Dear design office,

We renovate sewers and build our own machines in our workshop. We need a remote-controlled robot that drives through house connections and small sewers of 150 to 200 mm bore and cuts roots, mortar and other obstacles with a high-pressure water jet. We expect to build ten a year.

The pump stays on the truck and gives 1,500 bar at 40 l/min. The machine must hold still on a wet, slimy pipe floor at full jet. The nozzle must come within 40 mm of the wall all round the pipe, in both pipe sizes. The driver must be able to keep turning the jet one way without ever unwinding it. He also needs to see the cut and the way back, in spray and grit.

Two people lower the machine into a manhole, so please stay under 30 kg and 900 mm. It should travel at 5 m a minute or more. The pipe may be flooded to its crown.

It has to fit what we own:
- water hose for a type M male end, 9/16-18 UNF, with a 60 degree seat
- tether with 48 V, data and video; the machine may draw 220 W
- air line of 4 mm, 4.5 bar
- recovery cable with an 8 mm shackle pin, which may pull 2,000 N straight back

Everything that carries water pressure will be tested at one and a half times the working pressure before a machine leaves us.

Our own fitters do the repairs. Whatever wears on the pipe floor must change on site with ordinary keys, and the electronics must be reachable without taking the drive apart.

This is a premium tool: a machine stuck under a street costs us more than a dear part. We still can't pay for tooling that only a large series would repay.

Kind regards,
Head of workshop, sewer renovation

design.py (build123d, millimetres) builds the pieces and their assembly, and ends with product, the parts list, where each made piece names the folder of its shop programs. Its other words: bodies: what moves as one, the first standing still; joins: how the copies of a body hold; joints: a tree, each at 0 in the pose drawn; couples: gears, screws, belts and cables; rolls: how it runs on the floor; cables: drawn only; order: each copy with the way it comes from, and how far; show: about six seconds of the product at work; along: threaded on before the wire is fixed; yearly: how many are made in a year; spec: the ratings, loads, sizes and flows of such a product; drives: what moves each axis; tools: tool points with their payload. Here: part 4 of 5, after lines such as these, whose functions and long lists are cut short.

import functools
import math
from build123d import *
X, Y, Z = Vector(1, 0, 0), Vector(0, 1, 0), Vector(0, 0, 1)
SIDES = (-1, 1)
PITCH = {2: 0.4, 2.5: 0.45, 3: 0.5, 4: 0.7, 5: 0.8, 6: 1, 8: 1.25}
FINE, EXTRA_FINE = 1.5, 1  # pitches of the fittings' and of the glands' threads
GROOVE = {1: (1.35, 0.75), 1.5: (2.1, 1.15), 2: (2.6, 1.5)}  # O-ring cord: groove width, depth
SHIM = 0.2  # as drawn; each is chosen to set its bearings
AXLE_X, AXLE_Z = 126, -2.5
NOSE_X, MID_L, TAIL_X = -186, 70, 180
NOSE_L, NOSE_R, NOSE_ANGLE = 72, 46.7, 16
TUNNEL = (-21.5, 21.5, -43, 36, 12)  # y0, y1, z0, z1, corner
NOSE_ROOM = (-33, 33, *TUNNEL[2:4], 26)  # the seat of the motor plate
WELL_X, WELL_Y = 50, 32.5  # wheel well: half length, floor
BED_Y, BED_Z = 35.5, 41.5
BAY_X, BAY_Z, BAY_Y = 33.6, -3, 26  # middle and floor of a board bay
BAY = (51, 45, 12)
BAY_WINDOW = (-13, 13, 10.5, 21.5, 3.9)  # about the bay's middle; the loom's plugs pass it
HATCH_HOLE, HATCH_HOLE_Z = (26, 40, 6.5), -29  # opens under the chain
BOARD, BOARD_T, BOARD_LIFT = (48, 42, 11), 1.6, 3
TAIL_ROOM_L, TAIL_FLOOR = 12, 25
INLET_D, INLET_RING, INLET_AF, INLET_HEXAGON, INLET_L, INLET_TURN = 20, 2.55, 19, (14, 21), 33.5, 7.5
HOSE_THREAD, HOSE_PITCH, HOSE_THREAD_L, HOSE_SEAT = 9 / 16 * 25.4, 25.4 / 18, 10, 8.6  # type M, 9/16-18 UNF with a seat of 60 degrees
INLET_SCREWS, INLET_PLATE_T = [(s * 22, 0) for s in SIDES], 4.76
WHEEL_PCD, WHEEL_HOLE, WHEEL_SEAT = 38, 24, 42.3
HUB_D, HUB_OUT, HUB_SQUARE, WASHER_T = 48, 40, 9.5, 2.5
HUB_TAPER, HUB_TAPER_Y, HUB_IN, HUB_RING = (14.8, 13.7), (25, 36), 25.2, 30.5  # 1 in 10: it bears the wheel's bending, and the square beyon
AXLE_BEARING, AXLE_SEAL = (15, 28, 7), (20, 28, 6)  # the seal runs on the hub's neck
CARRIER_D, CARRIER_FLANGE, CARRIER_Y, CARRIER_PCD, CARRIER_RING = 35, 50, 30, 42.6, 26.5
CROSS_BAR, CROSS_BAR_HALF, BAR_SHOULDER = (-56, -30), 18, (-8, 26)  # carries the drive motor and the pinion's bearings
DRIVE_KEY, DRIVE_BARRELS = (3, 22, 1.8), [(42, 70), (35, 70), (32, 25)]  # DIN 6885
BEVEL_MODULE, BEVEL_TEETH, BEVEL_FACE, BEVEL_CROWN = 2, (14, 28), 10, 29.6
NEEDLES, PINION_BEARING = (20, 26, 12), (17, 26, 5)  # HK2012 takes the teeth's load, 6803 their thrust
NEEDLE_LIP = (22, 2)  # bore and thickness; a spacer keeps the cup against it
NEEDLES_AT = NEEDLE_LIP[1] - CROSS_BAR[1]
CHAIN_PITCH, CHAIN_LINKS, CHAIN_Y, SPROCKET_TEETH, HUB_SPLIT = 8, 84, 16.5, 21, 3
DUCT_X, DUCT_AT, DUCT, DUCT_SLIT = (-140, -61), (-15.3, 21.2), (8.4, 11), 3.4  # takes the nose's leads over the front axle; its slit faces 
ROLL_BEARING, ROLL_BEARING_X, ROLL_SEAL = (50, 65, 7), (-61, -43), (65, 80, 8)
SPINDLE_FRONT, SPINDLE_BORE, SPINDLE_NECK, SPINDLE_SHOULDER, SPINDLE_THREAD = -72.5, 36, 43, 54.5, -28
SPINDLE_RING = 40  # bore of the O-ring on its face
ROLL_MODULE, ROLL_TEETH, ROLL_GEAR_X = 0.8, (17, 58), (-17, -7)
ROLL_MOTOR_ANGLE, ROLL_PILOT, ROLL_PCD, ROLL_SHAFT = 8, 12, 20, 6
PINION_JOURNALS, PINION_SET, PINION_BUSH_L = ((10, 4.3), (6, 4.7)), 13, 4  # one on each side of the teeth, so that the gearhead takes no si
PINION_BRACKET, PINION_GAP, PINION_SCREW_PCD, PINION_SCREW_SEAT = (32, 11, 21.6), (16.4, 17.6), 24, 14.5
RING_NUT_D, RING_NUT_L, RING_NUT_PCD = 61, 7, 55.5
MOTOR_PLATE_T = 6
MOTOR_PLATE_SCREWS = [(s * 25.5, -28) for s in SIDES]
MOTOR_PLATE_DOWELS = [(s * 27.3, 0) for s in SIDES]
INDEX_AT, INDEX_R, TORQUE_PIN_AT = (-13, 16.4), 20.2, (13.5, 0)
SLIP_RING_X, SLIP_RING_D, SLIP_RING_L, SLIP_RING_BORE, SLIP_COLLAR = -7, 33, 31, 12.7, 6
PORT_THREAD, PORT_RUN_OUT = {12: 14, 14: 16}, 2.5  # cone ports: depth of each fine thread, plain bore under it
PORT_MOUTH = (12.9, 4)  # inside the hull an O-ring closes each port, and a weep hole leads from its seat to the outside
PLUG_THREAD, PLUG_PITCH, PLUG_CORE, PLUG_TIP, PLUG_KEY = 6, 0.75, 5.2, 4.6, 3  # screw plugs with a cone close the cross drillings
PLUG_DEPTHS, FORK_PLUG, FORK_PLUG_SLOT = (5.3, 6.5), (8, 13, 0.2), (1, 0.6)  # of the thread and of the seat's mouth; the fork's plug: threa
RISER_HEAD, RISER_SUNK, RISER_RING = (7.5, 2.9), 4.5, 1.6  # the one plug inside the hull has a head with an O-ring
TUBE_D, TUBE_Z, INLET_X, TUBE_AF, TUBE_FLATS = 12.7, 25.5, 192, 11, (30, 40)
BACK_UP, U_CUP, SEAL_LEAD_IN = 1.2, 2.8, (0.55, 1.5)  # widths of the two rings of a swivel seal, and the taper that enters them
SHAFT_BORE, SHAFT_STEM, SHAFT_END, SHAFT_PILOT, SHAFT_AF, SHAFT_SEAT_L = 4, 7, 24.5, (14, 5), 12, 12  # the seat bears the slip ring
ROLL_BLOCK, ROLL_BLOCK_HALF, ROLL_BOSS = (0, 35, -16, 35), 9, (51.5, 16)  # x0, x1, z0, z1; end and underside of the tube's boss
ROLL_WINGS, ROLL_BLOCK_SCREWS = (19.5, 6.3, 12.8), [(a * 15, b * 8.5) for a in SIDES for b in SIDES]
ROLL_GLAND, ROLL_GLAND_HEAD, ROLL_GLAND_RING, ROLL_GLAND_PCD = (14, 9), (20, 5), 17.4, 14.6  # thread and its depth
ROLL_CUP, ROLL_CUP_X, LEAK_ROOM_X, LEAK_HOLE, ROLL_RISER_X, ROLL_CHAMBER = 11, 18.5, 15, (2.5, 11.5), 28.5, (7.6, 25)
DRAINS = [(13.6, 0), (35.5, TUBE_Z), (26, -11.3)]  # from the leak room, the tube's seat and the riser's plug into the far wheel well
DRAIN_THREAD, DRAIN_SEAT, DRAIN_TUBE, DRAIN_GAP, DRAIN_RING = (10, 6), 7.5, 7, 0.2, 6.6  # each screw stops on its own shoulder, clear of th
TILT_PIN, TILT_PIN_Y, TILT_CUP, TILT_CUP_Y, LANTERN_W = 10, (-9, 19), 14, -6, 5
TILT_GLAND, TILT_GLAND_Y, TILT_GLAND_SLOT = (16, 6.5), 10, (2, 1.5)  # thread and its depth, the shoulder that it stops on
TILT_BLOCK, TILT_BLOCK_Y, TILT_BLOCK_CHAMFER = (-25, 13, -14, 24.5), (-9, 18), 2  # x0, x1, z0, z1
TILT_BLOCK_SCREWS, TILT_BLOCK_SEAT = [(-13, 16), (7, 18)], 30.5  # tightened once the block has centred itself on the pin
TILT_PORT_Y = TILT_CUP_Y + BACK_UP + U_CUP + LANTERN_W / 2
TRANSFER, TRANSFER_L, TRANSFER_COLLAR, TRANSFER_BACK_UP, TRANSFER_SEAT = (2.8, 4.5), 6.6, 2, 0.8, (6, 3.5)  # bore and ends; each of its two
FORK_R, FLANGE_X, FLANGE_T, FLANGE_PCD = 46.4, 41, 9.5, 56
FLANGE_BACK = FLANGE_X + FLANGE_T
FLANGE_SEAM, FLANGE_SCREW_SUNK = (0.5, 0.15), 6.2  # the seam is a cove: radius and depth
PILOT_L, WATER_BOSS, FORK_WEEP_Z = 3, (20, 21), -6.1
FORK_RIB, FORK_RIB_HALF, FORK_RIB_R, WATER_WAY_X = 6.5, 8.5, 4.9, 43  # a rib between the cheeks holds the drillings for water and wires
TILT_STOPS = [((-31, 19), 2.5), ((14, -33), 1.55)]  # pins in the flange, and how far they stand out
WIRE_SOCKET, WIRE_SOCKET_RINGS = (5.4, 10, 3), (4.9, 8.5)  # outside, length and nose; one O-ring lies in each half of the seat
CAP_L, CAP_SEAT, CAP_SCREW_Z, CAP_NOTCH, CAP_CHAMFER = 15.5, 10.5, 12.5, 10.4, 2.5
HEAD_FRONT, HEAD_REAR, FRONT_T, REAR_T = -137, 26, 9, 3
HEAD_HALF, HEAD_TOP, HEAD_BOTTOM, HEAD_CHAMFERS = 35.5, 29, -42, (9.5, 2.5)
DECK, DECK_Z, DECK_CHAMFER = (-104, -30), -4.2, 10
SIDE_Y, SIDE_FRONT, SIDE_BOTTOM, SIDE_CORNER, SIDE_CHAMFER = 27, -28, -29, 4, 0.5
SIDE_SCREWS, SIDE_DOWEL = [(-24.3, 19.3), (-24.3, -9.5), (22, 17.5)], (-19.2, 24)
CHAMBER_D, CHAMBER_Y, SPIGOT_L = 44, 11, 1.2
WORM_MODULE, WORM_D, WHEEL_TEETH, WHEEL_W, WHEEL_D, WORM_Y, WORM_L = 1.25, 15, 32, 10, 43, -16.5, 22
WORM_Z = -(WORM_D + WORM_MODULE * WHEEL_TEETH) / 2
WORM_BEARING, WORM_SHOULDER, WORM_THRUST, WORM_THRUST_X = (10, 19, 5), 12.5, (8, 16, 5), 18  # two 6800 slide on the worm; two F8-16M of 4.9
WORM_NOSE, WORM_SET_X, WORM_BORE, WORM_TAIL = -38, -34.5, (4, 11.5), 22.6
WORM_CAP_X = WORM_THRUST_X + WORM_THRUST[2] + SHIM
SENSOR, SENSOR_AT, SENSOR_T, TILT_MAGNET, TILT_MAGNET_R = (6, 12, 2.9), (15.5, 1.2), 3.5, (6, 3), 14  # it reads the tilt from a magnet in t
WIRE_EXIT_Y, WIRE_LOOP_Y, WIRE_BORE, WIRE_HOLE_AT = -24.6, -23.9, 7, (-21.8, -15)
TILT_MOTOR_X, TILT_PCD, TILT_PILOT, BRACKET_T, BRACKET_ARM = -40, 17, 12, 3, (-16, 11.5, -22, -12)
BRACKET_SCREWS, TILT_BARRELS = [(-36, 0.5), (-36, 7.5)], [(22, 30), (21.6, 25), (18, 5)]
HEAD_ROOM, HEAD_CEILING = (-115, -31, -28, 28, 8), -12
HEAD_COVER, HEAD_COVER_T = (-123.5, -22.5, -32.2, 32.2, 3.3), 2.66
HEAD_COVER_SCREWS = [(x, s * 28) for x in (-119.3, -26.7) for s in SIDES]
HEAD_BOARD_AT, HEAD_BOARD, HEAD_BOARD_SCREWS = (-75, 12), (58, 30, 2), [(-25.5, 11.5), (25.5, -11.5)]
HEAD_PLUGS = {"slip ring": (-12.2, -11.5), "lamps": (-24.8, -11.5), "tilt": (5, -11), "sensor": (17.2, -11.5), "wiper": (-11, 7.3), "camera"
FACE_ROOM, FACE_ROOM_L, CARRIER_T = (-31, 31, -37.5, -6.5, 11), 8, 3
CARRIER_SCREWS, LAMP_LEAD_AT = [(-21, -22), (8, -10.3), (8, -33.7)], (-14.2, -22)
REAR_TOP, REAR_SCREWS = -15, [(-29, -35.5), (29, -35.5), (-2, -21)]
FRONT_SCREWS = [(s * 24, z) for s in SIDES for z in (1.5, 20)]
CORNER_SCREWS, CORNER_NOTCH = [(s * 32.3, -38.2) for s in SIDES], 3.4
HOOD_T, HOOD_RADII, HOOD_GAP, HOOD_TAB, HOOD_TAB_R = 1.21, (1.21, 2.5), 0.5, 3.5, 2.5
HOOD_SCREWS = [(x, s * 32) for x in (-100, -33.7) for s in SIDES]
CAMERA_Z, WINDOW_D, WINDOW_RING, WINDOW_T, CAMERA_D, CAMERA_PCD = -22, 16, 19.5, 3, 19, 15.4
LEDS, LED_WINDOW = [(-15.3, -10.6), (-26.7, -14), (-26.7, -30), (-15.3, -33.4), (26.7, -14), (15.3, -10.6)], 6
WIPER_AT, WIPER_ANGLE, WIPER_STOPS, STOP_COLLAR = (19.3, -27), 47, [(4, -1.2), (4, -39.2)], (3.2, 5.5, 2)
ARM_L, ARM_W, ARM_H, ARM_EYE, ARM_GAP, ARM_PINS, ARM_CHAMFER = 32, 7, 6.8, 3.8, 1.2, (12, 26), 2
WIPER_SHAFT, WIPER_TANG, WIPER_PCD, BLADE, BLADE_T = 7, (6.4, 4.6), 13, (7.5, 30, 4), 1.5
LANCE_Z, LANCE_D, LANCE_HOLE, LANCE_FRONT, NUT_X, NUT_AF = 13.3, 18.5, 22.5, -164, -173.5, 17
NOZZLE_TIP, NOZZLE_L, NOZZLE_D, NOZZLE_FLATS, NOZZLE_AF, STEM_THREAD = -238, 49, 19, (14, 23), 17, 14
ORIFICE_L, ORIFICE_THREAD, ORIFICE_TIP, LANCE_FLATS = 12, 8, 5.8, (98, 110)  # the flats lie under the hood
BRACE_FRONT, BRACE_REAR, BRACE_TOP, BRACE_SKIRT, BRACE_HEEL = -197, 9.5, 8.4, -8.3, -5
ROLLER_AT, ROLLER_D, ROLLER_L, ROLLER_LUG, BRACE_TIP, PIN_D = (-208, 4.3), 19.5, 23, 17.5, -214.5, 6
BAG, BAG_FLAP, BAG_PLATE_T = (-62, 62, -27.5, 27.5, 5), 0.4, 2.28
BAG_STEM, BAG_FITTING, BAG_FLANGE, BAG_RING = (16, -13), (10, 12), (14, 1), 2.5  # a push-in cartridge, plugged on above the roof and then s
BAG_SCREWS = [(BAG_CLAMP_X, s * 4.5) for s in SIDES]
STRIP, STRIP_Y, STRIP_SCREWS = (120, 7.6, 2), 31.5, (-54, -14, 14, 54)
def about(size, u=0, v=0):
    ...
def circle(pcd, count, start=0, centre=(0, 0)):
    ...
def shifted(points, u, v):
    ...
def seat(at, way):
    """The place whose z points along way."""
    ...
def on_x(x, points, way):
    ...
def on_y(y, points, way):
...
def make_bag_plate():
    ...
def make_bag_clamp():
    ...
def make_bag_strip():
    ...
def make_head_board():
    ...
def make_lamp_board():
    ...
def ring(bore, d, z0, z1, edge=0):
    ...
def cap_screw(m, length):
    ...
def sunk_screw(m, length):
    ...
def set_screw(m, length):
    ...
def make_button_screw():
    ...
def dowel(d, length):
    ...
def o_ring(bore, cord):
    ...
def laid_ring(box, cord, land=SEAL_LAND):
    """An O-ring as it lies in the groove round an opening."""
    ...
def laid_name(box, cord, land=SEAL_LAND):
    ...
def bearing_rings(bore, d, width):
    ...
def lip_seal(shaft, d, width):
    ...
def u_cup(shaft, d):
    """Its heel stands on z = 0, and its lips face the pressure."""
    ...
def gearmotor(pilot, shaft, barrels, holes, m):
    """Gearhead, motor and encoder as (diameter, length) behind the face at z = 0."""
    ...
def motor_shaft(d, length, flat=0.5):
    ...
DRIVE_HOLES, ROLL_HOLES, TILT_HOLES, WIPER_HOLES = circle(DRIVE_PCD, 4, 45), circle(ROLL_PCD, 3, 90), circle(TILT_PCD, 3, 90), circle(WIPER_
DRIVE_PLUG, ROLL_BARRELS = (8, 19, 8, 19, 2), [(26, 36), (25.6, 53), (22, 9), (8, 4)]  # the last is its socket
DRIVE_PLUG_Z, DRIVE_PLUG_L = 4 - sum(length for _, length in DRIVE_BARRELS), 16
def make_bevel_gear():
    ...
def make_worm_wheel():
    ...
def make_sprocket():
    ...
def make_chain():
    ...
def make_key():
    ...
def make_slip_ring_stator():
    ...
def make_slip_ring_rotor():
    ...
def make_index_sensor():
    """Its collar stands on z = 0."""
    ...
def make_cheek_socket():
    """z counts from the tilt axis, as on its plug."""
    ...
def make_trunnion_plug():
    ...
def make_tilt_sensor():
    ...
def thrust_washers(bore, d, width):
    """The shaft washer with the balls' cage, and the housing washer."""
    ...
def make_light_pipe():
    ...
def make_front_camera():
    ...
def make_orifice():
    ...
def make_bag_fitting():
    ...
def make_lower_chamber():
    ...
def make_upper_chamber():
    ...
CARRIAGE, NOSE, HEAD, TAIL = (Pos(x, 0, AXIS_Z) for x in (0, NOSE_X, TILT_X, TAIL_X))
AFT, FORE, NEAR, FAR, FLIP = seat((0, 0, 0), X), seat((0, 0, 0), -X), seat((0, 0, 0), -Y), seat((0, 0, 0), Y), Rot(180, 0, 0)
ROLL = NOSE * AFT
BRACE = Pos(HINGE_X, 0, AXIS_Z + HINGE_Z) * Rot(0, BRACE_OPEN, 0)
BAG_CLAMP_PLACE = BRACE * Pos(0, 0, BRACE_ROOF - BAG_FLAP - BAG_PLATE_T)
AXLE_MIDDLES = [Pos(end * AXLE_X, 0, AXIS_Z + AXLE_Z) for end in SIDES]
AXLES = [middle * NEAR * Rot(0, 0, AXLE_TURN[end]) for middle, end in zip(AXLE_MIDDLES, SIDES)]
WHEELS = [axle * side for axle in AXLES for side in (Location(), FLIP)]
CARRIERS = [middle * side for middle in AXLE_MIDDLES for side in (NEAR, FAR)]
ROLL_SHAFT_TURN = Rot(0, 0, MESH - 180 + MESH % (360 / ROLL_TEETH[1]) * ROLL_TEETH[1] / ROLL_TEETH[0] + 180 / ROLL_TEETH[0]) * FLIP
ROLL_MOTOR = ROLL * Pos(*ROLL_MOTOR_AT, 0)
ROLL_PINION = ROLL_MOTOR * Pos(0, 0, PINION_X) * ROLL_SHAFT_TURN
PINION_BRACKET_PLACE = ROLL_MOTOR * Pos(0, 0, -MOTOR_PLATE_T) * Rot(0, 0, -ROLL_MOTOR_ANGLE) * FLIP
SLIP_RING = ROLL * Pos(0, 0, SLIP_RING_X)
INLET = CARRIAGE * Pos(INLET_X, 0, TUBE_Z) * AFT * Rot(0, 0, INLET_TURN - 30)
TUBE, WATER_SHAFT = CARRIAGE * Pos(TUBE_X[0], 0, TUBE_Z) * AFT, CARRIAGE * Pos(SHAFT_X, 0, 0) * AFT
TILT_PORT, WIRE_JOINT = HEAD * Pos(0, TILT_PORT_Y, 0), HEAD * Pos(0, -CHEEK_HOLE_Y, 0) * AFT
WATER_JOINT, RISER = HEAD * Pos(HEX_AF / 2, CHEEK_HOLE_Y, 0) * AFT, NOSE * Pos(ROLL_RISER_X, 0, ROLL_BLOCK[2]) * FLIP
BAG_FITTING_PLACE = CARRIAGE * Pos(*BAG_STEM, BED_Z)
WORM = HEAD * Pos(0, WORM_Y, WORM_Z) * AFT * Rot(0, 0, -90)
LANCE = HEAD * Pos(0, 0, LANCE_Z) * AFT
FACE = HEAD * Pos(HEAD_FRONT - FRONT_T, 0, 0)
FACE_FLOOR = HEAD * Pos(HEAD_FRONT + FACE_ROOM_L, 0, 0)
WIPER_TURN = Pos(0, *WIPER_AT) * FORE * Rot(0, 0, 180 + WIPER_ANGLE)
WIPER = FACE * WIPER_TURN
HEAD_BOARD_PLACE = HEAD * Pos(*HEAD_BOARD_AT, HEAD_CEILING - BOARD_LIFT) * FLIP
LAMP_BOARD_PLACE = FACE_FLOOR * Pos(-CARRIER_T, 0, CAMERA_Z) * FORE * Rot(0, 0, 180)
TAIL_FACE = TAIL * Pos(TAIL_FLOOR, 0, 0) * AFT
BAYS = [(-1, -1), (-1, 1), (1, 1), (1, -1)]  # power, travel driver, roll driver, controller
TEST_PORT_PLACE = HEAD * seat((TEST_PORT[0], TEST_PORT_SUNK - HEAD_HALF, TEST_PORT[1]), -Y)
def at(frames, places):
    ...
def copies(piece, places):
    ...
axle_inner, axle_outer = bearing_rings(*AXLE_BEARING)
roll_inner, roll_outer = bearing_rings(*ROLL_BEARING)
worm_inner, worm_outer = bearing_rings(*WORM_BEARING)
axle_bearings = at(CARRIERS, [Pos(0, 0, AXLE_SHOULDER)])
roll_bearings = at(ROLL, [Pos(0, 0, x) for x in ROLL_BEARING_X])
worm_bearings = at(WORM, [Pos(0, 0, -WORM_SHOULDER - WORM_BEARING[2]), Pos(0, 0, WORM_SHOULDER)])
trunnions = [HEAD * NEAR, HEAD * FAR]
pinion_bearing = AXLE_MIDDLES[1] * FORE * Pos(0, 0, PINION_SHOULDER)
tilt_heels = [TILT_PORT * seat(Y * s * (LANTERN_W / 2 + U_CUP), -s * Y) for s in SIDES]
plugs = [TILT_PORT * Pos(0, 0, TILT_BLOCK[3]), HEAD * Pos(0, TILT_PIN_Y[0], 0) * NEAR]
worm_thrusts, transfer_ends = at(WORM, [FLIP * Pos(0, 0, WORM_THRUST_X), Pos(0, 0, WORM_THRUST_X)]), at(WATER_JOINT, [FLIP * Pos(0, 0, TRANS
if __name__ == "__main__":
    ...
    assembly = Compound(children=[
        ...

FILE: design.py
        AXLE_MIDDLES[1] * FORE * Pos(0, 0, NEEDLES_AT) * ring(NEEDLES[0], NEEDLES[1], 0, NEEDLES[2], 0.4),  # Needle bearing-1
        AXLE_MIDDLES[1] * FORE * Pos(0, 0, NEEDLES_AT + NEEDLES[2]) * make_needle_spacer(),  # Needle spacer-1
        pinion_bearing * bearing_rings(*PINION_BEARING)[0],  # Pinion bearing inner-1
        pinion_bearing * bearing_rings(*PINION_BEARING)[1],  # Pinion bearing outer-1
        pinion_bearing * ring(NEEDLE_LIP[0], PINION_BEARING[1] - 0.1, PINION_BEARING[2], PINION_BEARING[2] + SHIM),  # Pinion shim-1
        AXLES[1] * make_bevel_gear(),  # Bevel gear-1
        AXLES[0] * make_axle_spacer(),  # Axle spacer-1
        *copies(make_axle(), AXLES),  # Axle
        *copies(make_key(), AXLES),  # Axle key
        *copies(make_sprocket(), AXLES),  # Sprocket
        CARRIAGE * Pos(0, CHAIN_Y, AXLE_Z) * NEAR * make_chain(),  # Chain-1
        *copies(make_bearing_carrier(), CARRIERS),  # Bearing carrier
        *copies(axle_inner, axle_bearings),  # Axle bearing inner
        *copies(axle_outer, axle_bearings),  # Axle bearing outer
        *copies(ring(20, AXLE_BEARING[1] - 0.1, AXLE_BEARING[2], AXLE_BEARING[2] + SHIM), axle_bearings),  # Axle shim
        *copies(lip_seal(*AXLE_SEAL), at(CARRIERS, [Pos(0, 0, WELL_Y) * FLIP])),  # Axle seal
        *copies(o_ring(32.5, 1.5), at(CARRIERS, [Pos(0, 0, CARRIER_RING)])),  # Carrier seal
        *copies(sunk_screw(3, 6), at(CARRIERS, on_z(WELL_Y, circle(CARRIER_PCD, 4, 45)))),  # Carrier screw
        *copies(make_wheel_hub(), WHEELS),  # Wheel hub
        *copies(o_ring(14, 1), at(WHEELS, [Pos(0, 0, HUB_RING)])),  # Hub seal
        *copies(make_hub_washer(), WHEELS),  # Hub washer
        *copies(cap_screw(5, 12), at(WHEELS, [Pos(0, 0, HUB_OUT + WASHER_T)])),  # Hub screw
        *copies(make_wheel_disc(), WHEELS),  # Wheel disc
        *copies(make_tyre(), WHEELS),  # Tyre
        *copies(cap_screw(5, 8), at(WHEELS, on_z(WHEEL_SEAT, circle(WHEEL_PCD, 8)))),  # Wheel screw

        NOSE * make_motor_plate(),  # Motor plate-1
        *copies(sunk_screw(3, 12), at(NOSE, on_x(0, MOTOR_PLATE_SCREWS, 1))),  # Motor plate screw
        *copies(dowel(4, 10), at(NOSE, on_x(-5, MOTOR_PLATE_DOWELS, 1))),  # Motor plate dowel
        ROLL_MOTOR * Rot(0, 0, -ROLL_MOTOR_ANGLE) * Rot(0, 180, 0) * gearmotor(ROLL_PILOT, ROLL_SHAFT, ROLL_BARRELS, ROLL_HOLES, 3),  # Roll motor-1
        ROLL_MOTOR * ROLL_SHAFT_TURN * motor_shaft(ROLL_SHAFT, 20.5),  # Roll motor shaft-1
        *copies(sunk_screw(3, 12), at(NOSE, on_x(-MOTOR_PLATE_T, roll_motor_screws(), -1))),  # Roll motor screw
        ROLL_PINION * make_roll_pinion(),  # Roll pinion-1
        ROLL_PINION * seat((ROLL_SHAFT / 2 + 2.5, 0, PINION_SET), X) * set_screw(3, 3),  # Pinion set screw-1
        ROLL_PINION * Pos(0, 0, -PINION_JOURNALS[0][1]) * make_pinion_bush(),  # Pinion bush-1
        PINION_BRACKET_PLACE * make_pinion_bracket(),  # Pinion bracket-1
        *copies(cap_screw(3, 20), at(PINION_BRACKET_PLACE, on_z(PINION_SCREW_SEAT, circle(PINION_SCREW_PCD, 2)))),  # Pinion bracket screw
        ROLL * Pos(*INDEX_AT, 0) * make_index_sensor(),  # Index sensor-1
        ROLL * Pos(*TORQUE_PIN_AT, -10) * dowel(3, 14),  # Torque pin-1
        ROLL * make_spindle(),  # Spindle-1
        ROLL * Pos(INDEX_R, 0, ROLL_GEAR_X[1] - 3) * ring(0, 2, 0, 3, 0.15),  # Index magnet-1
        *copies(roll_inner, roll_bearings),  # Roll bearing inner
        *copies(roll_outer, roll_bearings),  # Roll bearing outer
        ROLL * Pos(0, 0, ROLL_BEARING_X[1] + ROLL_BEARING[2]) * make_ring_nut(),  # Ring nut-1
        ROLL * Pos(0, 0, 1 - NOSE_L) * lip_seal(*ROLL_SEAL),  # Roll seal-1
        ROLL * Pos(0, 0, SPINDLE_FRONT + seal_seat(2)) * o_ring(SPINDLE_RING + 0.5, 2),  # Spindle seal-1
        SLIP_RING * make_slip_ring_stator(),  # Slip ring stator-1
        SLIP_RING * make_slip_ring_rotor(),  # Slip ring rotor-1
        SLIP_RING * seat((0, SLIP_RING_BORE / 2 + 4.98, -SLIP_RING_L - 3.2), Y) * set_screw(3, 5),  # Slip ring set screw-1

        INLET * make_inlet(),  # Inlet-1
        INLET * Pos(0, 0, INLET_RING) * o_ring(17.5, 1.5),  # Inlet seal-1
        TAIL_FACE * Pos(0, TUBE_Z, 0) * make_inlet_plate(),  # Inlet plate-1
        *copies(cap_screw(4, 10), at(TAIL_FACE, on_z(INLET_PLATE_T, shifted(INLET_SCREWS, 0, TUBE_Z)))),  # Inlet screw
        TUBE * make_pressure_tube(),  # Pressure tube-1
        *copies(o_ring(9.5, 2), [WATER_SHAFT * Pos(0, 0, CONE_RING), TUBE * Pos(0, 0, CONE_RING), TUBE * Pos(0, 0, TUBE_L - CONE_RING)]),  # Port seal
        NOSE * make_roll_swivel_block(),  # Roll swivel block-1
        *copies(cap_screw(5, 12), at(NOSE, on_x(ROLL_WINGS[1], ROLL_BLOCK_SCREWS, 1))),  # Roll block screw
        ROLL * make_roll_gland(),  # Roll gland-1
        ROLL * Pos(0, 0, seal_seat(1.5)) * o_ring(14, 1.5),  # Gland seal-1
        ROLL * Pos(0, 0, -ROLL_GLAND_HEAD[1] / 2) * o_ring(6.5, 1.5),  # Stem seal-1

        ROLL * Pos(0, 0, ROLL_CUP_X) * ring(SHAFT_STEM, ROLL_CUP - 0.02, 0, BACK_UP),  # Roll back-up ring-1
        ROLL * Pos(0, 0, ROLL_CUP_X + BACK_UP) * u_cup(SHAFT_STEM, ROLL_CUP),  # Roll swivel seal-1
        *copies(make_drain_screw(), at(NOSE, on_y(ROLL_BLOCK_HALF + DRAIN_GAP + DRAIN_L, DRAINS, 1))),  # Drain screw
        *copies(o_ring(3.5, 1.5), at(NOSE, on_y(ROLL_BLOCK_HALF + DRAIN_GAP - seal_seat(1.5), DRAINS, 1))),  # Drain seal
        RISER * make_riser_plug(),  # Riser plug-1
        RISER * Pos(0, 0, -RISER_RING) * o_ring(5.8, 1),  # Riser plug seal-1
        WATER_SHAFT * make_water_shaft(),  # Water shaft-1
        *copies(make_bore_plug(), plugs),  # Bore plug
        HEAD * make_tilt_swivel_block(),  # Tilt swivel block-1
        *copies(ring(TILT_PIN, TILT_CUP - 0.02, -BACK_UP, 0), tilt_heels),  # Tilt back-up ring
        *copies(u_cup(TILT_PIN, TILT_CUP), tilt_heels),  # Tilt swivel seal
        TILT_PORT * FAR * make_lantern_ring(),  # Lantern ring-1
        HEAD * FAR * make_tilt_gland(),  # Tilt gland-1
        *copies(cap_screw(5, 20), at(HEAD, on_y(TILT_BLOCK_SEAT, TILT_BLOCK_SCREWS, 1))),  # Swivel block screw
        LANCE * Pos(0, 0, LANCE_FRONT) * make_lance(),  # Lance-1
        LANCE * Pos(0, 0, STEM_X[0]) * make_stem(),  # Nozzle stem-1
        LANCE * Pos(0, 0, NUT_X) * Rot(0, 0, 10) * make_stem_nut(),  # Stem nut-1
        LANCE * Pos(0, 0, NOZZLE_TIP) * Rot(0, 0, -20) * make_nozzle_body(),  # Nozzle body-1
        LANCE * Pos(0, 0, NOZZLE_TIP) * FLIP * make_orifice(),  # Orifice-1

        HEAD * make_fork(),  # Fork-1
        HEAD * Pos(WATER_WAY_X, FORK_R - FORK_PLUG[2], 0) * FAR * make_fork_plug(),  # Fork plug-1
        *copies(dowel(PIN_D, 8), [HEAD * seat((FLANGE_X - proud, *place), X) for place, proud in TILT_STOPS]),  # Tilt stop
        *copies(cap_screw(4, 8), at(HEAD, on_x(FLANGE_X + FLANGE_SCREW_SUNK, circle(FLANGE_PCD, 6, 30), -1))),  # Flange screw
        *copies(dowel(4, 10), at(HEAD, on_x(FLANGE_BACK - 5.2, circle(FLANGE_PCD, 1, 60), 1))),  # Flange dowel
        *copies(make_cheek_cap(), [HEAD * FLIP, HEAD]),  # Cheek cap
        *copies(cap_screw(5, 20), at(HEAD, on_x(-CAP_SEAT, cap_screws(-1) + cap_screws(1), -1))),  # Cap screw
        WATER_JOINT * make_transfer_tube(),  # Transfer tube-1
        *copies(ring(TRANSFER[1], TRANSFER_SEAT[0] - 0.02, 0, TRANSFER_BACK_UP), transfer_ends),  # Transfer back-up ring
        *copies(o_ring(TRANSFER[1] - 0.2, 1), at(transfer_ends, [Pos(0, 0, TRANSFER_BACK_UP + 0.5)])),  # Transfer seal
        WIRE_JOINT * make_cheek_socket(),  # Cheek socket-1
        *copies(o_ring(3.8, 1), at(WIRE_JOINT, [Pos(0, 0, z) for z in WIRE_SOCKET_RINGS])),  # Socket seal
        WIRE_JOINT * make_trunnion_plug(),  # Trunnion plug-1
        trunnions[0] * make_gear_trunnion(),  # Gear trunnion-1
        trunnions[1] * make_water_trunnion(),  # Water trunnion-1
        *copies(make_trunnion_bush(), trunnions),  # Trunnion bush
        *copies(o_ring(15.5, 1.5), at(trunnions, [Pos(0, 0, BUSH_RING)])),  # Trunnion seal
        trunnions[0] * Pos(0, 0, -WORM_Y) * make_worm_wheel(),  # Worm wheel-1
        trunnions[0] * Pos(TILT_MAGNET_R, 0, WHEEL_W / 2 - WORM_Y) * FLIP * ring(0, TILT_MAGNET[0], 0, TILT_MAGNET[1], 0.2),  # Tilt magnet-1
        HEAD * make_tilt_sensor(),  # Tilt sensor-1
        WORM * make_worm(),  # Worm-1
        *copies(worm_inner, worm_bearings),  # Worm bearing inner
        *copies(worm_outer, worm_bearings),  # Worm bearing outer
        *copies(thrust_washers(*WORM_THRUST)[0], worm_thrusts),  # Thrust bearing inner
        *copies(thrust_washers(*WORM_THRUST)[1], worm_thrusts),  # Thrust bearing outer
        WORM * Pos(0, 0, WORM_CAP_X) * ring(10, WORM_THRUST[1], -SHIM, 0),  # Worm shim-1
        WORM * make_worm_cap(),  # Worm cap-1
        WORM * seat((4.5, 0, WORM_SET_X), X) * set_screw(3, 3),  # Worm set screw-1
        HEAD * Pos(TILT_MOTOR_X, WORM_Y, WORM_Z) * AFT * gearmotor(TILT_PILOT, 4, TILT_BARRELS, TILT_HOLES, 2),  # Tilt motor-1
        WORM * Pos(0, 0, TILT_MOTOR_X) * motor_shaft(4, 13),  # Tilt motor shaft-1
        HEAD * Pos(TILT_MOTOR_X, 0, 0) * make_motor_bracket(),  # Motor bracket-1
        *copies(cap_screw(2, 6), at(HEAD, on_x(TILT_MOTOR_X + BRACKET_T, tilt_motor_screws(), 1))),  # Tilt motor screw
        *copies(cap_screw(3, 14), at(HEAD, on_z(BRACKET_ARM[2], BRACKET_SCREWS, -1))),  # Bracket screw

        HEAD * make_head_housing(),  # Head housing-1
        HEAD * make_gear_side_plate(),  # Gear side plate-1
        HEAD * make_water_side_plate(),  # Water side plate-1
        *copies(sunk_screw(3, 12), [HEAD * place for s in SIDES for place in on_y(s * HEAD_HALF, SIDE_SCREWS, s)]),  # Side plate screw
        *copies(dowel(3, 10), [HEAD * place for s in SIDES for place in on_y(s * (SIDE_Y - 4), [SIDE_DOWEL], s)]),  # Side plate dowel
        trunnions[0] * Pos(0, 0, SIDE_Y - seal_seat(1)) * o_ring(CHAMBER_D, 1),  # Chamber seal-1
        HEAD * Pos(HEAD_REAR, 0, 0) * make_rear_plate(),  # Rear plate-1
        WORM * Pos(0, 0, WORM_CAP_RING) * o_ring(17, 1),  # Rear plate seal-1
        *copies(sunk_screw(3, 8), at(HEAD, on_x(HEAD_REAR + REAR_T, REAR_SCREWS, 1))),  # Rear plate screw
        HEAD * Pos(HEAD_REAR, *WIRE_HOLE_AT) * FORE * dowel(6, 6),  # Wire hole plug-1
        TEST_PORT_PLACE * make_button_screw(),  # Test port screw-1
        TEST_PORT_PLACE * Pos(0, 0, -seal_seat(1)) * o_ring(5, 1),  # Test port seal-1
        HEAD * Pos(0, 0, DECK_Z) * make_hood(),  # Hood-1
        *copies(cap_screw(2.5, 6), at(HEAD, on_z(DECK_Z + HOOD_T, HOOD_SCREWS))),  # Hood screw
        HEAD * Pos(0, 0, HEAD_BOTTOM) * make_head_cover(),  # Head cover-1
        HEAD * Pos(0, 0, HEAD_BOTTOM + HEAD_COVER_T + seal_seat(1.5)) * laid_ring(HEAD_ROOM, 1.5, 2),  # Head cover seal-1
        *copies(sunk_screw(3, 6), at(HEAD, on_z(HEAD_BOTTOM, HEAD_COVER_SCREWS, -1))),  # Head cover screw
        HEAD_BOARD_PLACE * make_head_board(),  # Head board-1
        FACE_FLOOR * make_camera_carrier(),  # Camera carrier-1
        FACE_FLOOR * Pos(0, 0, CAMERA_Z) * FORE * make_front_camera(),  # Front camera-1
        FACE_FLOOR * Pos(0, *WIPER_AT) * FORE * gearmotor(8, 3, [(16, 15), (15.6, 19)], WIPER_HOLES, 2),  # Wiper motor-1
        FACE_FLOOR * WIPER_TURN * motor_shaft(3, 8.5),  # Wiper motor shaft-1
        *copies(cap_screw(2, 6), at(FACE_FLOOR, on_x(-CARRIER_T, camera_screws() + wiper_screws(), -1))),  # Camera screw
        LAMP_BOARD_PLACE * make_lamp_board(),  # Lamp board-1
        *copies(cap_screw(2.5, 10), at(FACE_FLOOR, on_x(-CARRIER_T - BOARD_T, CARRIER_SCREWS, -1))),  # Lamp board screw
        HEAD * Pos(HEAD_FRONT, 0, 0) * make_front_plate(),  # Front plate-1
        HEAD * Pos(HEAD_FRONT + seal_seat(1.5), 0, 0) * AFT * laid_ring(FACE_ROOM, 1.5, 2),  # Front plate seal-1
        *copies(cap_screw(5, 12), at(FACE, on_x(5, FRONT_SCREWS, -1))),  # Front screw
        *copies(cap_screw(3, 10), at(FACE, on_x(3, CORNER_SCREWS, -1))),  # Corner screw
        *copies(ring(*STOP_COLLAR[:2], 0, STOP_COLLAR[2], 0.2), at(FACE, on_x(0, WIPER_STOPS, -1))),  # Stop collar
        *copies(cap_screw(3, 6), at(FACE, on_x(-STOP_COLLAR[2], WIPER_STOPS, -1))),  # Wiper stop
        FACE * Pos(0, 0, CAMERA_Z) * FORE * make_window_ring(),  # Window ring-1
        FACE * Pos(0, 0, CAMERA_Z) * AFT * ring(0, WINDOW_D, 0, WINDOW_T),  # Camera window-1
        *copies(make_light_pipe(), at(FACE, on_x(0, LEDS, 1))),  # LED window
        WIPER * make_wiper_shaft(),  # Wiper shaft-1
        WIPER * Pos(0, 0, -WIPER_RING - 1) * o_ring(5.5, 1),  # Wiper seal-1
        WIPER * seat((4, 0, -WIPER_SET), X) * set_screw(3, 3),  # Wiper set screw-1
        WIPER * Pos(0, 0, ARM_GAP) * make_wiper_arm(),  # Wiper arm-1
        WIPER * Pos(0, 0, ARM_GAP) * make_wiper_blade(),  # Wiper blade-1
        *copies(dowel(2, 6), at(WIPER, on_y(-3, [(x, ARM_GAP + BLADE[2] / 2) for x in ARM_PINS], 1))),  # Blade pin
        WIPER * Pos(0, 0, ARM_GAP + ARM_EYE) * cap_screw(3, 5),  # Wiper screw-1

        BRACE * make_brace_plate(),  # Brace plate-1
        BRACE * Pos(0, -25, 0) * FAR * dowel(PIN_D, 50),  # Hinge pin-1
        BRACE * Pos(ROLLER_AT[0], 0, ROLLER_AT[1]) * FAR * make_brace_roller(),  # Brace roller-1
        BRACE * Pos(ROLLER_AT[0], -ROLLER_LUG, ROLLER_AT[1]) * FAR * dowel(PIN_D, 2 * ROLLER_LUG),  # Roller pin-1
        CARRIAGE * Pos(0, 0, BED_Z) * make_lower_chamber(),  # Lower bag chamber-1
        BAG_FITTING_PLACE * make_bag_fitting(),  # Bag fitting-1
        BAG_FITTING_PLACE * Pos(0, 0, -BAG_RING) * o_ring(7.5, 1.5),  # Bag fitting seal-1
        BRACE * make_upper_chamber(),  # Upper bag chamber-1
        BRACE * Pos(0, 0, BRACE_SKIRT) * make_bag_plate(),  # Bag plate-1
        BAG_CLAMP_PLACE * make_bag_clamp(),  # Bag clamp-1
        *copies(sunk_screw(3, 8), at(BAG_CLAMP_PLACE, on_z(0, BAG_SCREWS, -1))),  # Bag screw
        *copies(make_bag_strip(), [CARRIAGE * Pos(0, s * STRIP_Y, BED_Z + BAG_FLAP) for s in SIDES]),  # Bag strip
        *copies(sunk_screw(3, 6), at(CARRIAGE, on_z(BED_Z + BAG_FLAP + BAG_PLATE_T, [(x, s * STRIP_Y) for s in SIDES for x in STRIP_SCREWS]))),  # Strip screw
    ])


# ---- Product

def made(name, material="stainless steel 316", finish="stainless steel", **more):
    return {name: {"folder": name.lower().replace(" ", "_"), "material": material, "finish": finish, **more}}


def standard(size, *names, finish="stainless steel"):
    return {name: {"bought": size, "finish": finish} for name in names}


def unit(name, bought, grams, material="stainless steel", finish="stainless steel", **more):
    return {name: {"bought": bought, "material": material, "finish": finish, "grams": grams, **more}}


def seal(name, bought, grams=1):
    return unit(name, bought, grams, "rubber FKM", "black rubber")


def thread(male, d, start, end, pitch=FINE):
    point = lambda p: [0, 0, p] if isinstance(p, (int, float)) else list(p)
    return {"male": male, "d": d, "pitch": pitch, "from": point(start), "to": point(end)}


def face_threads(holes, m):
    return [thread(False, m, (x, y, 0), (x, y, -2.2 * m), PITCH[m]) for x, y in holes]


def cone_thread(points):
    return thread(True, 12, points[3][1], points[4][1])


def port_thread(face, way, m=12, sealed=False):
    return thread(False, m, Vector(face) + way * PORT_MOUTH[1] * sealed, Vector(face) + way * PORT_THREAD[m])


def plug_thread(face, way):
    return thread(False, PLUG_THREAD, Vector(face), Vector(face) + way * PLUG_DEPTHS[0], PLUG_PITCH)


def motor(name, bought, grams, holes, m):
    return {**unit(name, bought, grams[0], "steel", "black paint", threads=face_threads(holes, m)), **unit(name + " shaft", bought, grams[1], "steel", "steel")}


def each(name, *numbers):
    """Copies by number: each("Pin", 4) are 1 to 4, each("Pin", 5, 8) are 5 to 8."""
    first, last = numbers if len(numbers) == 2 else (1, numbers[0])
    return [f"{name}-{k}" for k in range(first, last + 1)]


def one(*names):
    return [f"{name}-1" for name in names]


def point(frame, *p):
    return [round(v, 3) for v in (frame * Pos(*p)).position]


def way_of(frame, v):
    return [round(c, 5) for c in (frame * Pos(v)).position - frame.position]


def put(names, way=None, travel=30, **more):
    names = [n if n[0] == "@" or n[-1].isdigit() else n + "-1" for n in ([names] if isinstance(names, str) else names)]
    return {"put": names, **({"from": list(way), "travel": travel} if way is not None else {}), **more}


def group(name, steps, way=None, travel=30, **more):
    return [{"group": name, "steps": steps}, put("@" + name, way, travel, **more)]


def axle_body(k):
    wheels = (2 * k - 1, 2 * k)
    return [f"Axle-{k}", f"Axle key-{k}", f"Sprocket-{k}", *each("Wheel screw", 16 * k - 15, 16 * k),
            *[c for name in ("Wheel hub", "Hub seal", "Hub washer", "Hub screw", "Wheel disc", "Tyre", "Axle bearing inner") for c in each(name, *wheels)]]


def axle_steps(k):
    """Each bearing is pressed into its carrier by its outer ring, and onto the axle by a sleeve on its inner ring, through the empty seat of the seal."""
    steps = group(f"axle {k}", [put(f"Axle-{k}"), put(f"Axle key-{k}", way_of(AXLES[k - 1], Y), 10)], -Y, 95)
    for n, s in zip((2 * k - 1, 2 * k), SIDES):
        steps += group(f"carrier {n}", [put(f"Bearing carrier-{n}"), put(f"Axle shim-{n}", -s * Y, 12), put([f"Axle bearing outer-{n}", f"Axle bearing inner-{n}"], -s * Y, 12),
                                        put(f"Carrier seal-{n}", -s * Y, 12)], s * Y, 40)
        steps += [put(each("Carrier screw", 4 * n - 3, 4 * n), s * Y, 25), put(f"Axle seal-{n}", s * Y, 16)]
    return steps


def wheel_steps(n):
    out = Y * (-1) ** n
    return [*group(f"hub {n}", [put(f"Wheel hub-{n}"), put(f"Hub seal-{n}", -out, 8)], out, 20), put(f"Hub washer-{n}", out, 12), put(f"Hub screw-{n}", out, 20),
            *group(f"wheel {n}", [put(f"Wheel disc-{n}"), put(f"Tyre-{n}", in_place="poured")], out, 20), put(each("Wheel screw", 8 * n - 7, 8 * n), out, 16)]


def bay_steps(n, board, cover):
    out = Y * BAYS[n - 1][1]
    return [put(f"Bay grommet-{n}", out, 30), put(each("Board spacer", 3 * n - 2, 3 * n), out, 25), put(board, out, 25), put(each("Board screw", 3 * n - 2, 3 * n), out, 25),
            put(f"Cover seal-{n}", out, 8), put(cover, out, 8), put(each("Cover screw", 4 * n - 3, 4 * n), out, 12)]


def hatch_steps(n):
    return [put(f"Hatch seal-{n}", -Z, 12), *group(f"hatch {n}", [put(f"Belly hatch-{n}"), put(f"Shoe shim-{n}", Z, 6), put(f"Chain shoe-{n}", Z, 6),
                                                                 put(each("Shoe screw", 2 * n - 1, 2 * n), Z, 18)], -Z, 22), put(each("Hatch screw", 4 * n - 3, 4 * n), -Z, 16)]


def side_steps(n, plate, *more):
    out = Y * (-1) ** n
    return [put(f"Side plate dowel-{n}", out, 16), *group(plate, [put(plate), put(f"Trunnion bush-{n}", out, 14), put(f"Trunnion seal-{n}", out, 8), *more], out, 25),
            put(each("Side plate screw", 3 * n - 2, 3 * n), out, 16)]


def cable(d, finish, *legs):
    """Legs are (body, frame, points); a point of six numbers gives its own direction."""
    rows = [(body, Vector(point(frame, *p[:3])), Vector(p[3:]) if len(p) == 6 else None) for body, frame, points in legs for p in points]
    through = []
    for k, (body, p, way) in enumerate(rows):
        if way is None:
            way = (p - rows[k - 1][1]).normalized() + (rows[k + 1][1] - p).normalized()
        through.append([body, list(p), [round(v, 3) for v in way.normalized()]])
    return {"d": d, "finish": finish, "through": through}


def service_loop(end, s, x, z, way):
    """A turn of cable under a bay's cover, from the window at x and z to the upper row of the plug."""
    (wide, high), middle, y, arch = LOOP, end * BAY_X, s * LOOP_Y, BEND + 2
    return [(x, y - s * BEND, z, 0, s, 0), (x + way * BEND, y, z + 1, way, 0, 0), (middle + way * wide, y, BAY_Z, 0, 0, -1), (middle, y, BAY_Z - high, -way, 0, 0),
            (middle - way * wide, y, BAY_Z, 0, 0, 1), (middle - way * (wide - arch), y - s, BAY_Z + arch, way, 0, 0), (middle + way * (2 * arch - wide), s * LOOP_END_Y, BAY_Z - 1, 0, 0, -1)]


def into_bay(end, s, slot, lane=0, down=None, loop=0):
    """Through a bay's window and down into the plug of its board; the cable arrives along x by the way lane, or from above through the point down."""
    x, z = end * BAY_X + slot, BAY_Z + (BAY_WINDOW[2] + BAY_WINDOW[3]) / 2
    way_in = [(x, s * down[0], down[1], 0, 0, -1)] if down else [(x - lane * BEND, s * (BAY_Y - BEND), z, lane, 0, 0)] * abs(lane)
    to_plug = service_loop(end, s, x, z, loop) if loop else [(x, s * (BAY_Y + BEND), z - k * BEND, 0, 0, -1) for k in (1, 2)]
    return [*way_in, (x, s * BAY_Y, z, 0, s, 0), *to_plug]


def out_of_bay(end, s, slot, lane=0, loop=0):
    return [(x, y, z, -a, -b, -c) for x, y, z, a, b, c in into_bay(end, s, slot, -lane, loop=loop)[::-1]]


def round_motor(x, angle):
    """A point of a lead that winds forward over the drive motor, from its far side to its near side."""
    a, r = math.radians(angle), DRIVE_BARRELS[1][0] / 2 + 1.7
    return (x, r * math.cos(a), AXLE_Z + r * math.sin(a), -0.8, -math.sin(a), math.cos(a))


def in_duct(rise):
    return [aft(x, DUCT_AT[0], DUCT_AT[1] + rise) for x in DUCT_X]


def fore(x, y, z):
    return (x, y, z, -1, 0, 0)


def aft(x, y, z):
    return (x, y, z, 1, 0, 0)


def harness(d, finish, *points):
    return cable(d, finish, ("frame", CARRIAGE, points))


def head_lead(d, finish, *points):
    return cable(d, finish, ("head", HEAD, points))


def head_plug(name, upright=True):
    """The mouth of a socket on the head board, and the way into it."""
    x, y = shifted([HEAD_PLUGS[name]], *HEAD_BOARD_AT)[0]
    face = HEAD_CEILING - BOARD_LIFT - BOARD_T
    return (x, y, face - 4, 0, 0, 1) if upright else (x, y - 2.5, face - 2, 0, 1, 0)


BEND = 9  # radius of a cable's bends
LOOP, LOOP_Y, LOOP_END_Y = (21, 19.5), 42.8, 38.2  # half length and half height of a service loop; it lies above the boards' parts
TAIL_ENDS, DRIVE_PLUG_X = TAIL_X + TAIL_FLOOR - 16, AXLE_X + CROSS_BAR[0] + DRIVE_PLUG_Z + DRIVE_PLUG_L
LANES = {"power": (-5.3, 33.3), "air": (-11, 30.6), "data": (-16.7, 30.2), "camera": (-13.9, 33.3)}  # over the gear guard
HARD, ALUMINIUM, BRONZE = "stainless steel 420", "aluminium 6061-T6", "phosphor bronze"
PH_GRADE, PH_STEEL = "stainless steel 17-4PH (1.4542), condition H1150", HARD  # the list of pieces names 420 for PH_STEEL; order those pieces in PH_GRADE
BOSS_END = FLANGE_BACK + WATER_BOSS[1]
SWIVELS = [("Roll", SHAFT_STEM, ROLL_CUP), ("Tilt", TILT_PIN, TILT_CUP)]
AIR_BAG = "flat pneumatic lifting bag actuator, two gusseted chambers, 4.5 bar"
BEVEL_PAIR = "bevel gear module 2, {} teeth, case-hardened 60 HRC"
ROLL_RACE, WORM_RACE = "angular contact ball bearing 71810, 50 x 65 x 7", "thrust ball bearing F8-16M, 8 x 16 x 5"
SLIP = "through-bore slip ring 12.7 x 33, 12 ways, 2 A each"
NANO = "sealed nano circular connector 5.4 mm, 11 poles, 1 A each, {}"

product = {
    "name": "Water-jet cutting robot for pipes of 150 to 200 mm",
    "yearly": 10,

    # The edges of the cross bores are rounded by abrasive flow, and the proof test at 2250 bar leaves them in compression.
    # Worm, roll pinion and spindle, which run inside the hull, are 420 with induction-hardened teeth; the spindle's threads and seats stay tough.
    # The tracks of the seals are hard-chromed and ground: on spindle, water shaft, water trunnion and wheel hubs
    "pieces": {k: v for part in [
        *[made(name) for name in (
            "Nose", "Front mid housing", "Rear mid housing", "Rear axle housing", "Tail", "Side cover", "Lamp cover", "Lamp ring", "Belly hatch",
            "Inlet plate", "Axle spacer", "Gear guard", "Bearing carrier", "Hub washer", "Wheel disc", "Motor plate",
            "Gear side plate", "Water side plate", "Rear plate", "Front plate", "Window ring", "Hood", "Head cover", "Wiper arm", "Brace plate", "Bag strip", "Bag clamp",
            "Shoe shim", "Worm cap", "Needle spacer")],
        made("Bag plate", "stainless spring steel 301"),  # its tail carries the upper chamber beyond the lower one
        *[made(name, PH_STEEL) for name in ("Axle", "Wheel hub", "Gear trunnion", "Cheek cap", "Tow bridle", "Transfer tube")], made("Roll pinion", HARD), made("Worm", HARD),
        made("Bore plug", PH_STEEL, threads=[thread(True, PLUG_THREAD, 0, plug_end()[-1][1], PLUG_PITCH)]),
        made("Riser plug", PH_STEEL, threads=[thread(True, PLUG_THREAD, -RISER_SUNK, plug_end(RISER_SUNK)[-1][1], PLUG_PITCH)]),
        made("Fork plug", PH_STEEL, threads=[thread(True, FORK_PLUG[0], 0, -FORK_PLUG[1], PLUG_PITCH)]),
        made("Water trunnion", PH_STEEL, threads=[plug_thread((0, 0, TILT_PIN_Y[0]), Z)]),
        made("Drain screw", threads=[thread(True, DRAIN_THREAD[0], 0, 1.2 - DRAIN_THREAD[1], EXTRA_FINE)]),
        made("Front axle housing", threads=[thread(False, DRAIN_THREAD[0], (x, WELL_Y, z), (x, WELL_Y - DRAIN_THREAD[1], z), EXTRA_FINE) for x, z in shifted(DRAINS, NOSE_X + AXLE_X, 0)]),
        made("Spindle", HARD, threads=[thread(True, ROLL_BEARING[0], ROLL_BEARING_X[1] + ROLL_BEARING[2] + 2, SPINDLE_THREAD)]),
        made("Ring nut", threads=[thread(False, ROLL_BEARING[0], 0, RING_NUT_L)]),
        made("Inlet", PH_STEEL, threads=[port_thread((0, 0, 0), Z, sealed=True), thread(True, HOSE_THREAD, INLET_L - HOSE_THREAD_L, INLET_L, HOSE_PITCH)]),
        made("Pressure tube", PH_STEEL, threads=[cone_thread(cone_end(12, 0, 1)), cone_thread(cone_end(12, TUBE_L, -1))]),
        made("Roll swivel block", PH_STEEL, threads=[port_thread((ROLL_BOSS[0], 0, TUBE_Z), -X, sealed=True), thread(False, ROLL_GLAND[0], X * GROOVE[1.5][1], X * ROLL_GLAND[1], EXTRA_FINE),
                                                 plug_thread((ROLL_RISER_X, 0, ROLL_BLOCK[2] + RISER_SUNK), Z)]),
        made("Roll gland", BRONZE, "bronze", threads=[thread(True, ROLL_GLAND[0], 2, ROLL_GLAND[1] - 1.5, EXTRA_FINE)]),
        made("Water shaft", PH_STEEL, threads=[cone_thread(cone_end(12, 0, 1))]),
        made("Fork", PH_STEEL, threads=[port_thread((FORK_PORT_X, 0, 0), -X, sealed=True), thread(False, FORK_PLUG[0], (WATER_WAY_X, FORK_R, 0), (WATER_WAY_X, FORK_R - FORK_PLUG_DEPTH, 0), PLUG_PITCH)]),
        made("Tilt swivel block", PH_STEEL, threads=[port_thread((TILT_BLOCK[0], 0, LANCE_Z), X), thread(False, TILT_GLAND[0], Y * TILT_BLOCK_Y[1], Y * (TILT_BLOCK_Y[1] - TILT_GLAND[1]), EXTRA_FINE),
                                                 plug_thread((0, TILT_PORT_Y, TILT_BLOCK[3]), -Z)]),
        made("Tilt gland", BRONZE, "bronze", threads=[thread(True, TILT_GLAND[0], TILT_GLAND_Y + 2, TILT_BLOCK_Y[1] - 0.2, EXTRA_FINE)]),
        made("Lance", PH_STEEL, threads=[cone_thread(LANCE_END), port_thread((0, 0, 0), Z, STEM_THREAD)]),
        made("Nozzle stem", PH_STEEL, threads=[thread(True, STEM_THREAD, 6.3, STEM_L - 6.3)]),
        made("Stem nut", threads=[thread(False, STEM_THREAD, 0, LANCE_FRONT - NUT_X)]),
        made("Nozzle body", PH_STEEL, threads=[port_thread((0, 0, NOZZLE_L), -Z, STEM_THREAD)]),
        made("Head housing", ALUMINIUM, "#cdd2cf anodised aluminium"), made("Motor bracket", ALUMINIUM, "aluminium"), made("Camera carrier", ALUMINIUM, "anodised aluminium"),
        *[made(name, BRONZE, "bronze") for name in ("Trunnion bush", "Lantern ring", "Pinion bush", "Pinion bracket", "Chain keeper", "Wiper shaft")], made("Brace roller", BRONZE, "#b9a58f bronze"),
        made("Tyre", "rubber NBR", "black rubber"), made("Wiper blade", "rubber NBR", "black rubber"), made("Lamp window", "acrylic", "#46e696 plastic"),
        made("Chain shoe", "phenolic laminate", "brown plastic"), made("Chain guide", "PA12", "white plastic"),
        *[made(name, "FR4", "green") for name in ("Power board", "Controller board", "Driver board", "Head board", "Lamp board")],

        standard("ISO4762 M5x90", "Tie screw"), standard("ISO4762 M5x20", "Upper nose screw", "Cap screw", "Swivel block screw"), standard("ISO4762 M5x16", "Seam screw"),
        standard("ISO4762 M5x12", "Tail screw", "Lower nose screw", "Hub screw", "Front screw", "Roll block screw"), standard("ISO4762 M5x8", "Wheel screw"),
        standard("ISO4762 M4x30", "Drive motor screw"), standard("ISO4762 M4x10", "Inlet screw"), standard("ISO4762 M4x8", "Flange screw"), standard("ISO4762 M3x20", "Pinion bracket screw"),
        standard("ISO4762 M3x14", "Bracket screw"), standard("ISO4762 M3x10", "Corner screw", "Shoe screw"), standard("ISO4762 M3x6", "Hatch screw", "Guard screw", "Wiper stop"),
        standard("ISO4762 M3x5", "Wiper screw"), standard("ISO4762 M2.5x10", "Lamp board screw"), standard("ISO4762 M2.5x8", "Board screw"),
        standard("ISO4762 M2.5x6", "Hood screw"), standard("ISO4762 M2x6", "Tilt motor screw", "Camera screw"), standard("ISO7380 M5x6", "Test port screw", "Belly screw"),
        standard("ISO10642 M4x16", "Bridle screw"), standard("ISO10642 M4x8", "Cover screw", "Keeper screw"),
        standard("ISO10642 M3x12", "Side plate screw", "Roll motor screw", "Motor plate screw"), standard("ISO10642 M3x8", "Rear plate screw", "Bag screw"),
        standard("ISO10642 M3x6", "Carrier screw", "Head cover screw", "Strip screw"),
        standard("ISO4026 M3x3", "Pinion set screw", "Worm set screw", "Wiper set screw"), standard("ISO4026 M3x5", "Slip ring set screw"), standard("MAGNET 2x3", "Index magnet"), standard("MAGNET 6x3", "Tilt magnet"),
        standard("ISO2338 4x10", "Seam dowel", "Motor plate dowel", "Flange dowel"), standard("ISO2338 3x14", "Torque pin"), standard("ISO2338 3x10", "Side plate dowel"), standard("ISO2338 6x8", "Tilt stop"),
        standard("ISO2338 2x6", "Blade pin"), standard("ISO2338 6x6", "Wire hole plug"), standard("ISO2338 6x50", "Hinge pin"), standard("ISO2338 6x35", "Roller pin"),
        standard("BEARING 6902", "Axle bearing inner", "Axle bearing outer"), standard("BEARING 6803", "Pinion bearing inner", "Pinion bearing outer"),
        unit("Axle shim", "shim ring DIN 988 20 x 28 x 0.2", 0.5), unit("Pinion shim", "bearing shim 22 x 26 x 0.2", 0.2),
        unit("Needle bearing", "drawn cup needle bearing HK2012, 20 x 26 x 12", 14, "steel", "steel"), unit("Roll bearing inner", ROLL_RACE, 20), unit("Roll bearing outer", ROLL_RACE, 32),
        standard("BEARING 6800", "Worm bearing inner", "Worm bearing outer"), unit("Thrust bearing inner", WORM_RACE, 2.4), unit("Thrust bearing outer", WORM_RACE, 1.5),
        unit("Worm shim", "shim ring DIN 988 10 x 16 x 0.2", 0.2), unit("Stop collar", "stainless spacer 3.2 x 5.5 x 2", 0.25),
        *[standard(f"ORING {size}", *names, finish="black rubber") for size, *names in (
            ("32.5x1.5", "Carrier seal"), ("14x1", "Hub seal"), ("40.5x2", "Spindle seal"), ("15.5x1.5", "Trunnion seal"), ("17.5x1.5", "Inlet seal"), ("9.5x2", "Port seal"), ("14x1.5", "Gland seal"),
            ("6.5x1.5", "Stem seal"), ("3.5x1.5", "Drain seal"), ("3.8x1", "Socket seal"), ("5.8x1", "Riser plug seal"), ("7.5x1.5", "Bag fitting seal"),
            ("44x1", "Chamber seal"), ("17x1", "Rear plate seal"), ("5.5x1", "Wiper seal"), ("5x1", "Test port seal", "Belly screw seal"))],
        seal("Seam seal", laid_name(TUNNEL, 2)), seal("Nose seal", laid_name(NOSE_ROOM, 2)), seal("Cover seal", laid_name(about(BAY), 2)),
        seal("Hatch seal", laid_name(about(HATCH_HOLE), 1.5)), seal("Head cover seal", laid_name(HEAD_ROOM, 1.5, 2)), seal("Front plate seal", laid_name(FACE_ROOM, 1.5, 2)),
        seal("Axle seal", "rotary shaft seal 20 x 28 x 6, type AS, FKM", 4), seal("Roll seal", "rotary shaft seal 65 x 80 x 8, type AS, FKM", 24),
        *[unit(f"{axis} swivel seal", f"high-pressure swivel U-cup {shaft} x {d} x {U_CUP}, 1500 bar", 0.2, "TPU", "red plastic") for axis, shaft, d in SWIVELS],
        *[unit(f"{axis} back-up ring", f"PEEK back-up ring {shaft} x {d} x {BACK_UP}, 1500 bar", 0.1, "PEEK", "beige plastic") for axis, shaft, d in SWIVELS],
        unit("Transfer seal", "O-ring 4.3 x 1, polyurethane 92 Shore A, 1500 bar", 0.02, "TPU", "red plastic"),
        unit("Transfer back-up ring", "PEEK back-up ring 4.5 x 6 x 0.8, 1500 bar", 0.02, "PEEK", "beige plastic"),
        motor("Drive motor", "planetary gear motor 42 mm, 48 V 120 W, 156:1, 39 rpm, 15 N m, with spring brake and encoder", (915, 18), DRIVE_HOLES, 4),
        motor("Roll motor", "planetary gear motor 26 mm, 48 V 60 W, 100:1, 70 rpm, 4.5 N m, with encoder", (290, 8), ROLL_HOLES, 3),
        motor("Tilt motor", "planetary gear motor 22 mm, 12 V 18 W, 150:1, 54 rpm, 2.4 N m, with encoder", (140, 1.7), TILT_HOLES, 2),
        motor("Wiper motor", "planetary gear motor 16 mm, 12 V 2 W, 231:1, 30 rpm, 0.2 N m", (38, 1), WIPER_HOLES, 2),
        # Bevel gears, worm wheel and sprockets come from a gear maker with their hubs and bores finished to these sizes; the wheel's curved flanks are drawn in four slices
        unit("Bevel pinion", BEVEL_PAIR.format(BEVEL_TEETH[0]), 74, "steel", "steel"), unit("Bevel gear", BEVEL_PAIR.format(BEVEL_TEETH[1]), 150, "steel", "steel"),
        unit("Worm wheel", "throated worm wheel module 1.25, 32 teeth, aluminium bronze CuAl10Ni", 85, "bronze", "bronze"),
        unit("Pinion key", "parallel key DIN 6885 A 3 x 3 x 22", 1.5, "steel", "steel"),
        unit("Sprocket", "sprocket 05B-1, 21 teeth, bore 17 with keyway", 70, "steel", "steel"), unit("Chain", "roller chain 05B-1, simplex, 84 pitches", 121, "steel", "grey steel"),
        unit("Axle key", "parallel key DIN 6885 A 5 x 5 x 28", 5, "steel", "steel"), unit("Board spacer", "nylon spacer 2.7 x 5 x 3", 0.1, "PA6", "white plastic"),
        unit("Thermal pad", "self-adhesive thermal gap pad 14 x 12 x 3.5, insulating, 3 W/m K, 30 Shore 00", 1.7, "silicone", "grey rubber"),
        unit("Bay grommet", "slit oval cable grommet 26 x 11, wall 4.5", 0.7, "rubber NBR", "black rubber"),
        unit("Cheek socket", NANO.format("socket"), 0.8), unit("Trunnion plug", NANO.format("angled plug"), 0.5),
        unit("Bag fitting", "push-in cartridge 10 x 12 with collet, for 4 mm tube, 10 bar", 6, "brass", "brass"),
        unit("Slip ring stator", SLIP, 45, "aluminium", "black paint"),
        unit("Slip ring rotor", SLIP, 25, "aluminium", "aluminium", threads=[thread(False, 3, (0, 12, -SLIP_RING_L - 3.2), (0, SLIP_RING_BORE / 2, -SLIP_RING_L - 3.2), PITCH[3])]),
        unit("Index sensor", "Hall switch M5 with collar and plug, 12 V", 3, threads=[thread(True, 5, 0, ROLL_GEAR_X[1] + 0.8, PITCH[5])]),
        unit("Tilt sensor", "absolute Hall position sensor, potted, 12 x 6 x 3.5, 5 V, 12 bit, with lead and plug", 0.6, "PBT-GF30", "black plastic"),
        unit("Tether socket", "sealed circular socket M16 x 1.5 with O-ring, 10 poles, 48 V 8 A", 28, threads=[thread(True, 16, 0, -16)]),
        unit("Air port", "bulkhead push-in fitting M8 for 4 mm tube, with seal", 8, threads=[thread(True, 8, 0, -16, PITCH[8])]),
        unit("Rear camera", "sealed wide-angle camera M20 x 1.5 with O-ring and LEDs, 12 V 1.5 W", 40, threads=[thread(True, 20, 0, -20)]),
        unit("Fill valve", "air fill valve M8 with seal", 5, threads=[thread(True, 8, 0, -7, PITCH[8])]),
        unit("Relief valve", "screw-in relief valve M5 with thread sealant, 0.5 bar", 0.6, threads=[thread(True, 5, 0, -5, PITCH[5])]),
        unit("Front camera", "low-light camera module 19 mm, 12 V 1 W", 14, "aluminium", "black paint", threads=face_threads(circle(CAMERA_PCD, 2, 90), 2)),
        unit("Camera window", "sapphire window 16 x 3", 2.4, "glass", "clear"), unit("LED window", "headed glass light pipe 5.9 / 4.9 x 10.2", 0.5, "glass", "clear"),
        unit("Orifice", "sapphire jet orifice insert M8, bore 1.4, 1500 bar", 3, threads=[thread(True, 8, 0, -ORIFICE_THREAD, PITCH[8])]),
        unit("Lower bag chamber", AIR_BAG, 55, "rubber NBR", "black rubber"), unit("Upper bag chamber", AIR_BAG, 45, "rubber NBR", "black rubber"),
    ] for k, v in part.items()},

    "bodies": {
        "frame": one("Rear axle housing"),
        "front axle": axle_body(1) + one("Axle spacer"),
        "rear axle": axle_body(2) + one("Bevel gear"),
        "drive shaft": one("Drive motor shaft", "Bevel pinion", "Pinion key", "Pinion bearing inner"),
        "roll pinion": one("Roll motor shaft", "Roll pinion", "Pinion set screw"),
        "fork": one("Fork", "Fork plug", "Spindle", "Ring nut", "Spindle seal", "Slip ring rotor", "Slip ring set screw", "Water shaft", "Port seal", "Index magnet", "Flange dowel",
                    "Gear trunnion", "Water trunnion", "Worm wheel", "Tilt magnet", "Transfer tube", "Cheek socket", "Trunnion plug") + ["Bore plug-2"] + each("Flange screw", 6) + each("Cap screw", 4)
        + [c for name in ("Roll bearing inner", "Cheek cap", "Tilt stop", "Transfer seal", "Transfer back-up ring", "Socket seal") for c in each(name, 2)],
        "head": one("Head housing", "Gear side plate", "Water side plate", "Chamber seal", "Rear plate", "Rear plate seal", "Worm shim", "Worm cap", "Wire hole plug", "Test port screw", "Test port seal",
                    "Hood", "Head cover", "Head cover seal", "Head board", "Camera carrier", "Front camera", "Wiper motor", "Lamp board", "Front plate", "Front plate seal", "Window ring", "Camera window",
                    "Tilt motor", "Tilt sensor", "Motor bracket", "Tilt swivel block", "Lantern ring", "Tilt gland", "Lance", "Nozzle stem", "Stem nut", "Nozzle body", "Orifice")
        + ["Bore plug-1", "Thermal pad-3"] + each("Board spacer", 13, 14) + each("Board screw", 13, 14) + each("Tilt swivel seal", 2) + each("Tilt back-up ring", 2)
        + [c for name, count in (("Trunnion bush", 2), ("Trunnion seal", 2), ("Worm bearing outer", 2), ("Thrust bearing outer", 2), ("Tilt motor screw", 3), ("Bracket screw", 2), ("Side plate screw", 6),
                                 ("Side plate dowel", 2), ("Rear plate screw", 3), ("Hood screw", 4), ("Head cover screw", 4), ("Camera screw", 4), ("Lamp board screw", 3),
                                 ("Front screw", 4), ("Corner screw", 2), ("Wiper stop", 2), ("Stop collar", 2), ("LED window", 6), ("Swivel block screw", 2)) for c in each(name, count)],
        "worm": one("Worm", "Worm set screw", "Tilt motor shaft") + each("Worm bearing inner", 2) + each("Thrust bearing inner", 2),
        "wiper": one("Wiper shaft", "Wiper motor shaft", "Wiper seal", "Wiper set screw", "Wiper arm", "Wiper blade", "Wiper screw") + each("Blade pin", 2),
        "brace": one("Brace plate", "Roller pin", "Upper bag chamber", "Bag plate", "Bag clamp") + each("Bag screw", 2),
        "roller": one("Brace roller"),
    },
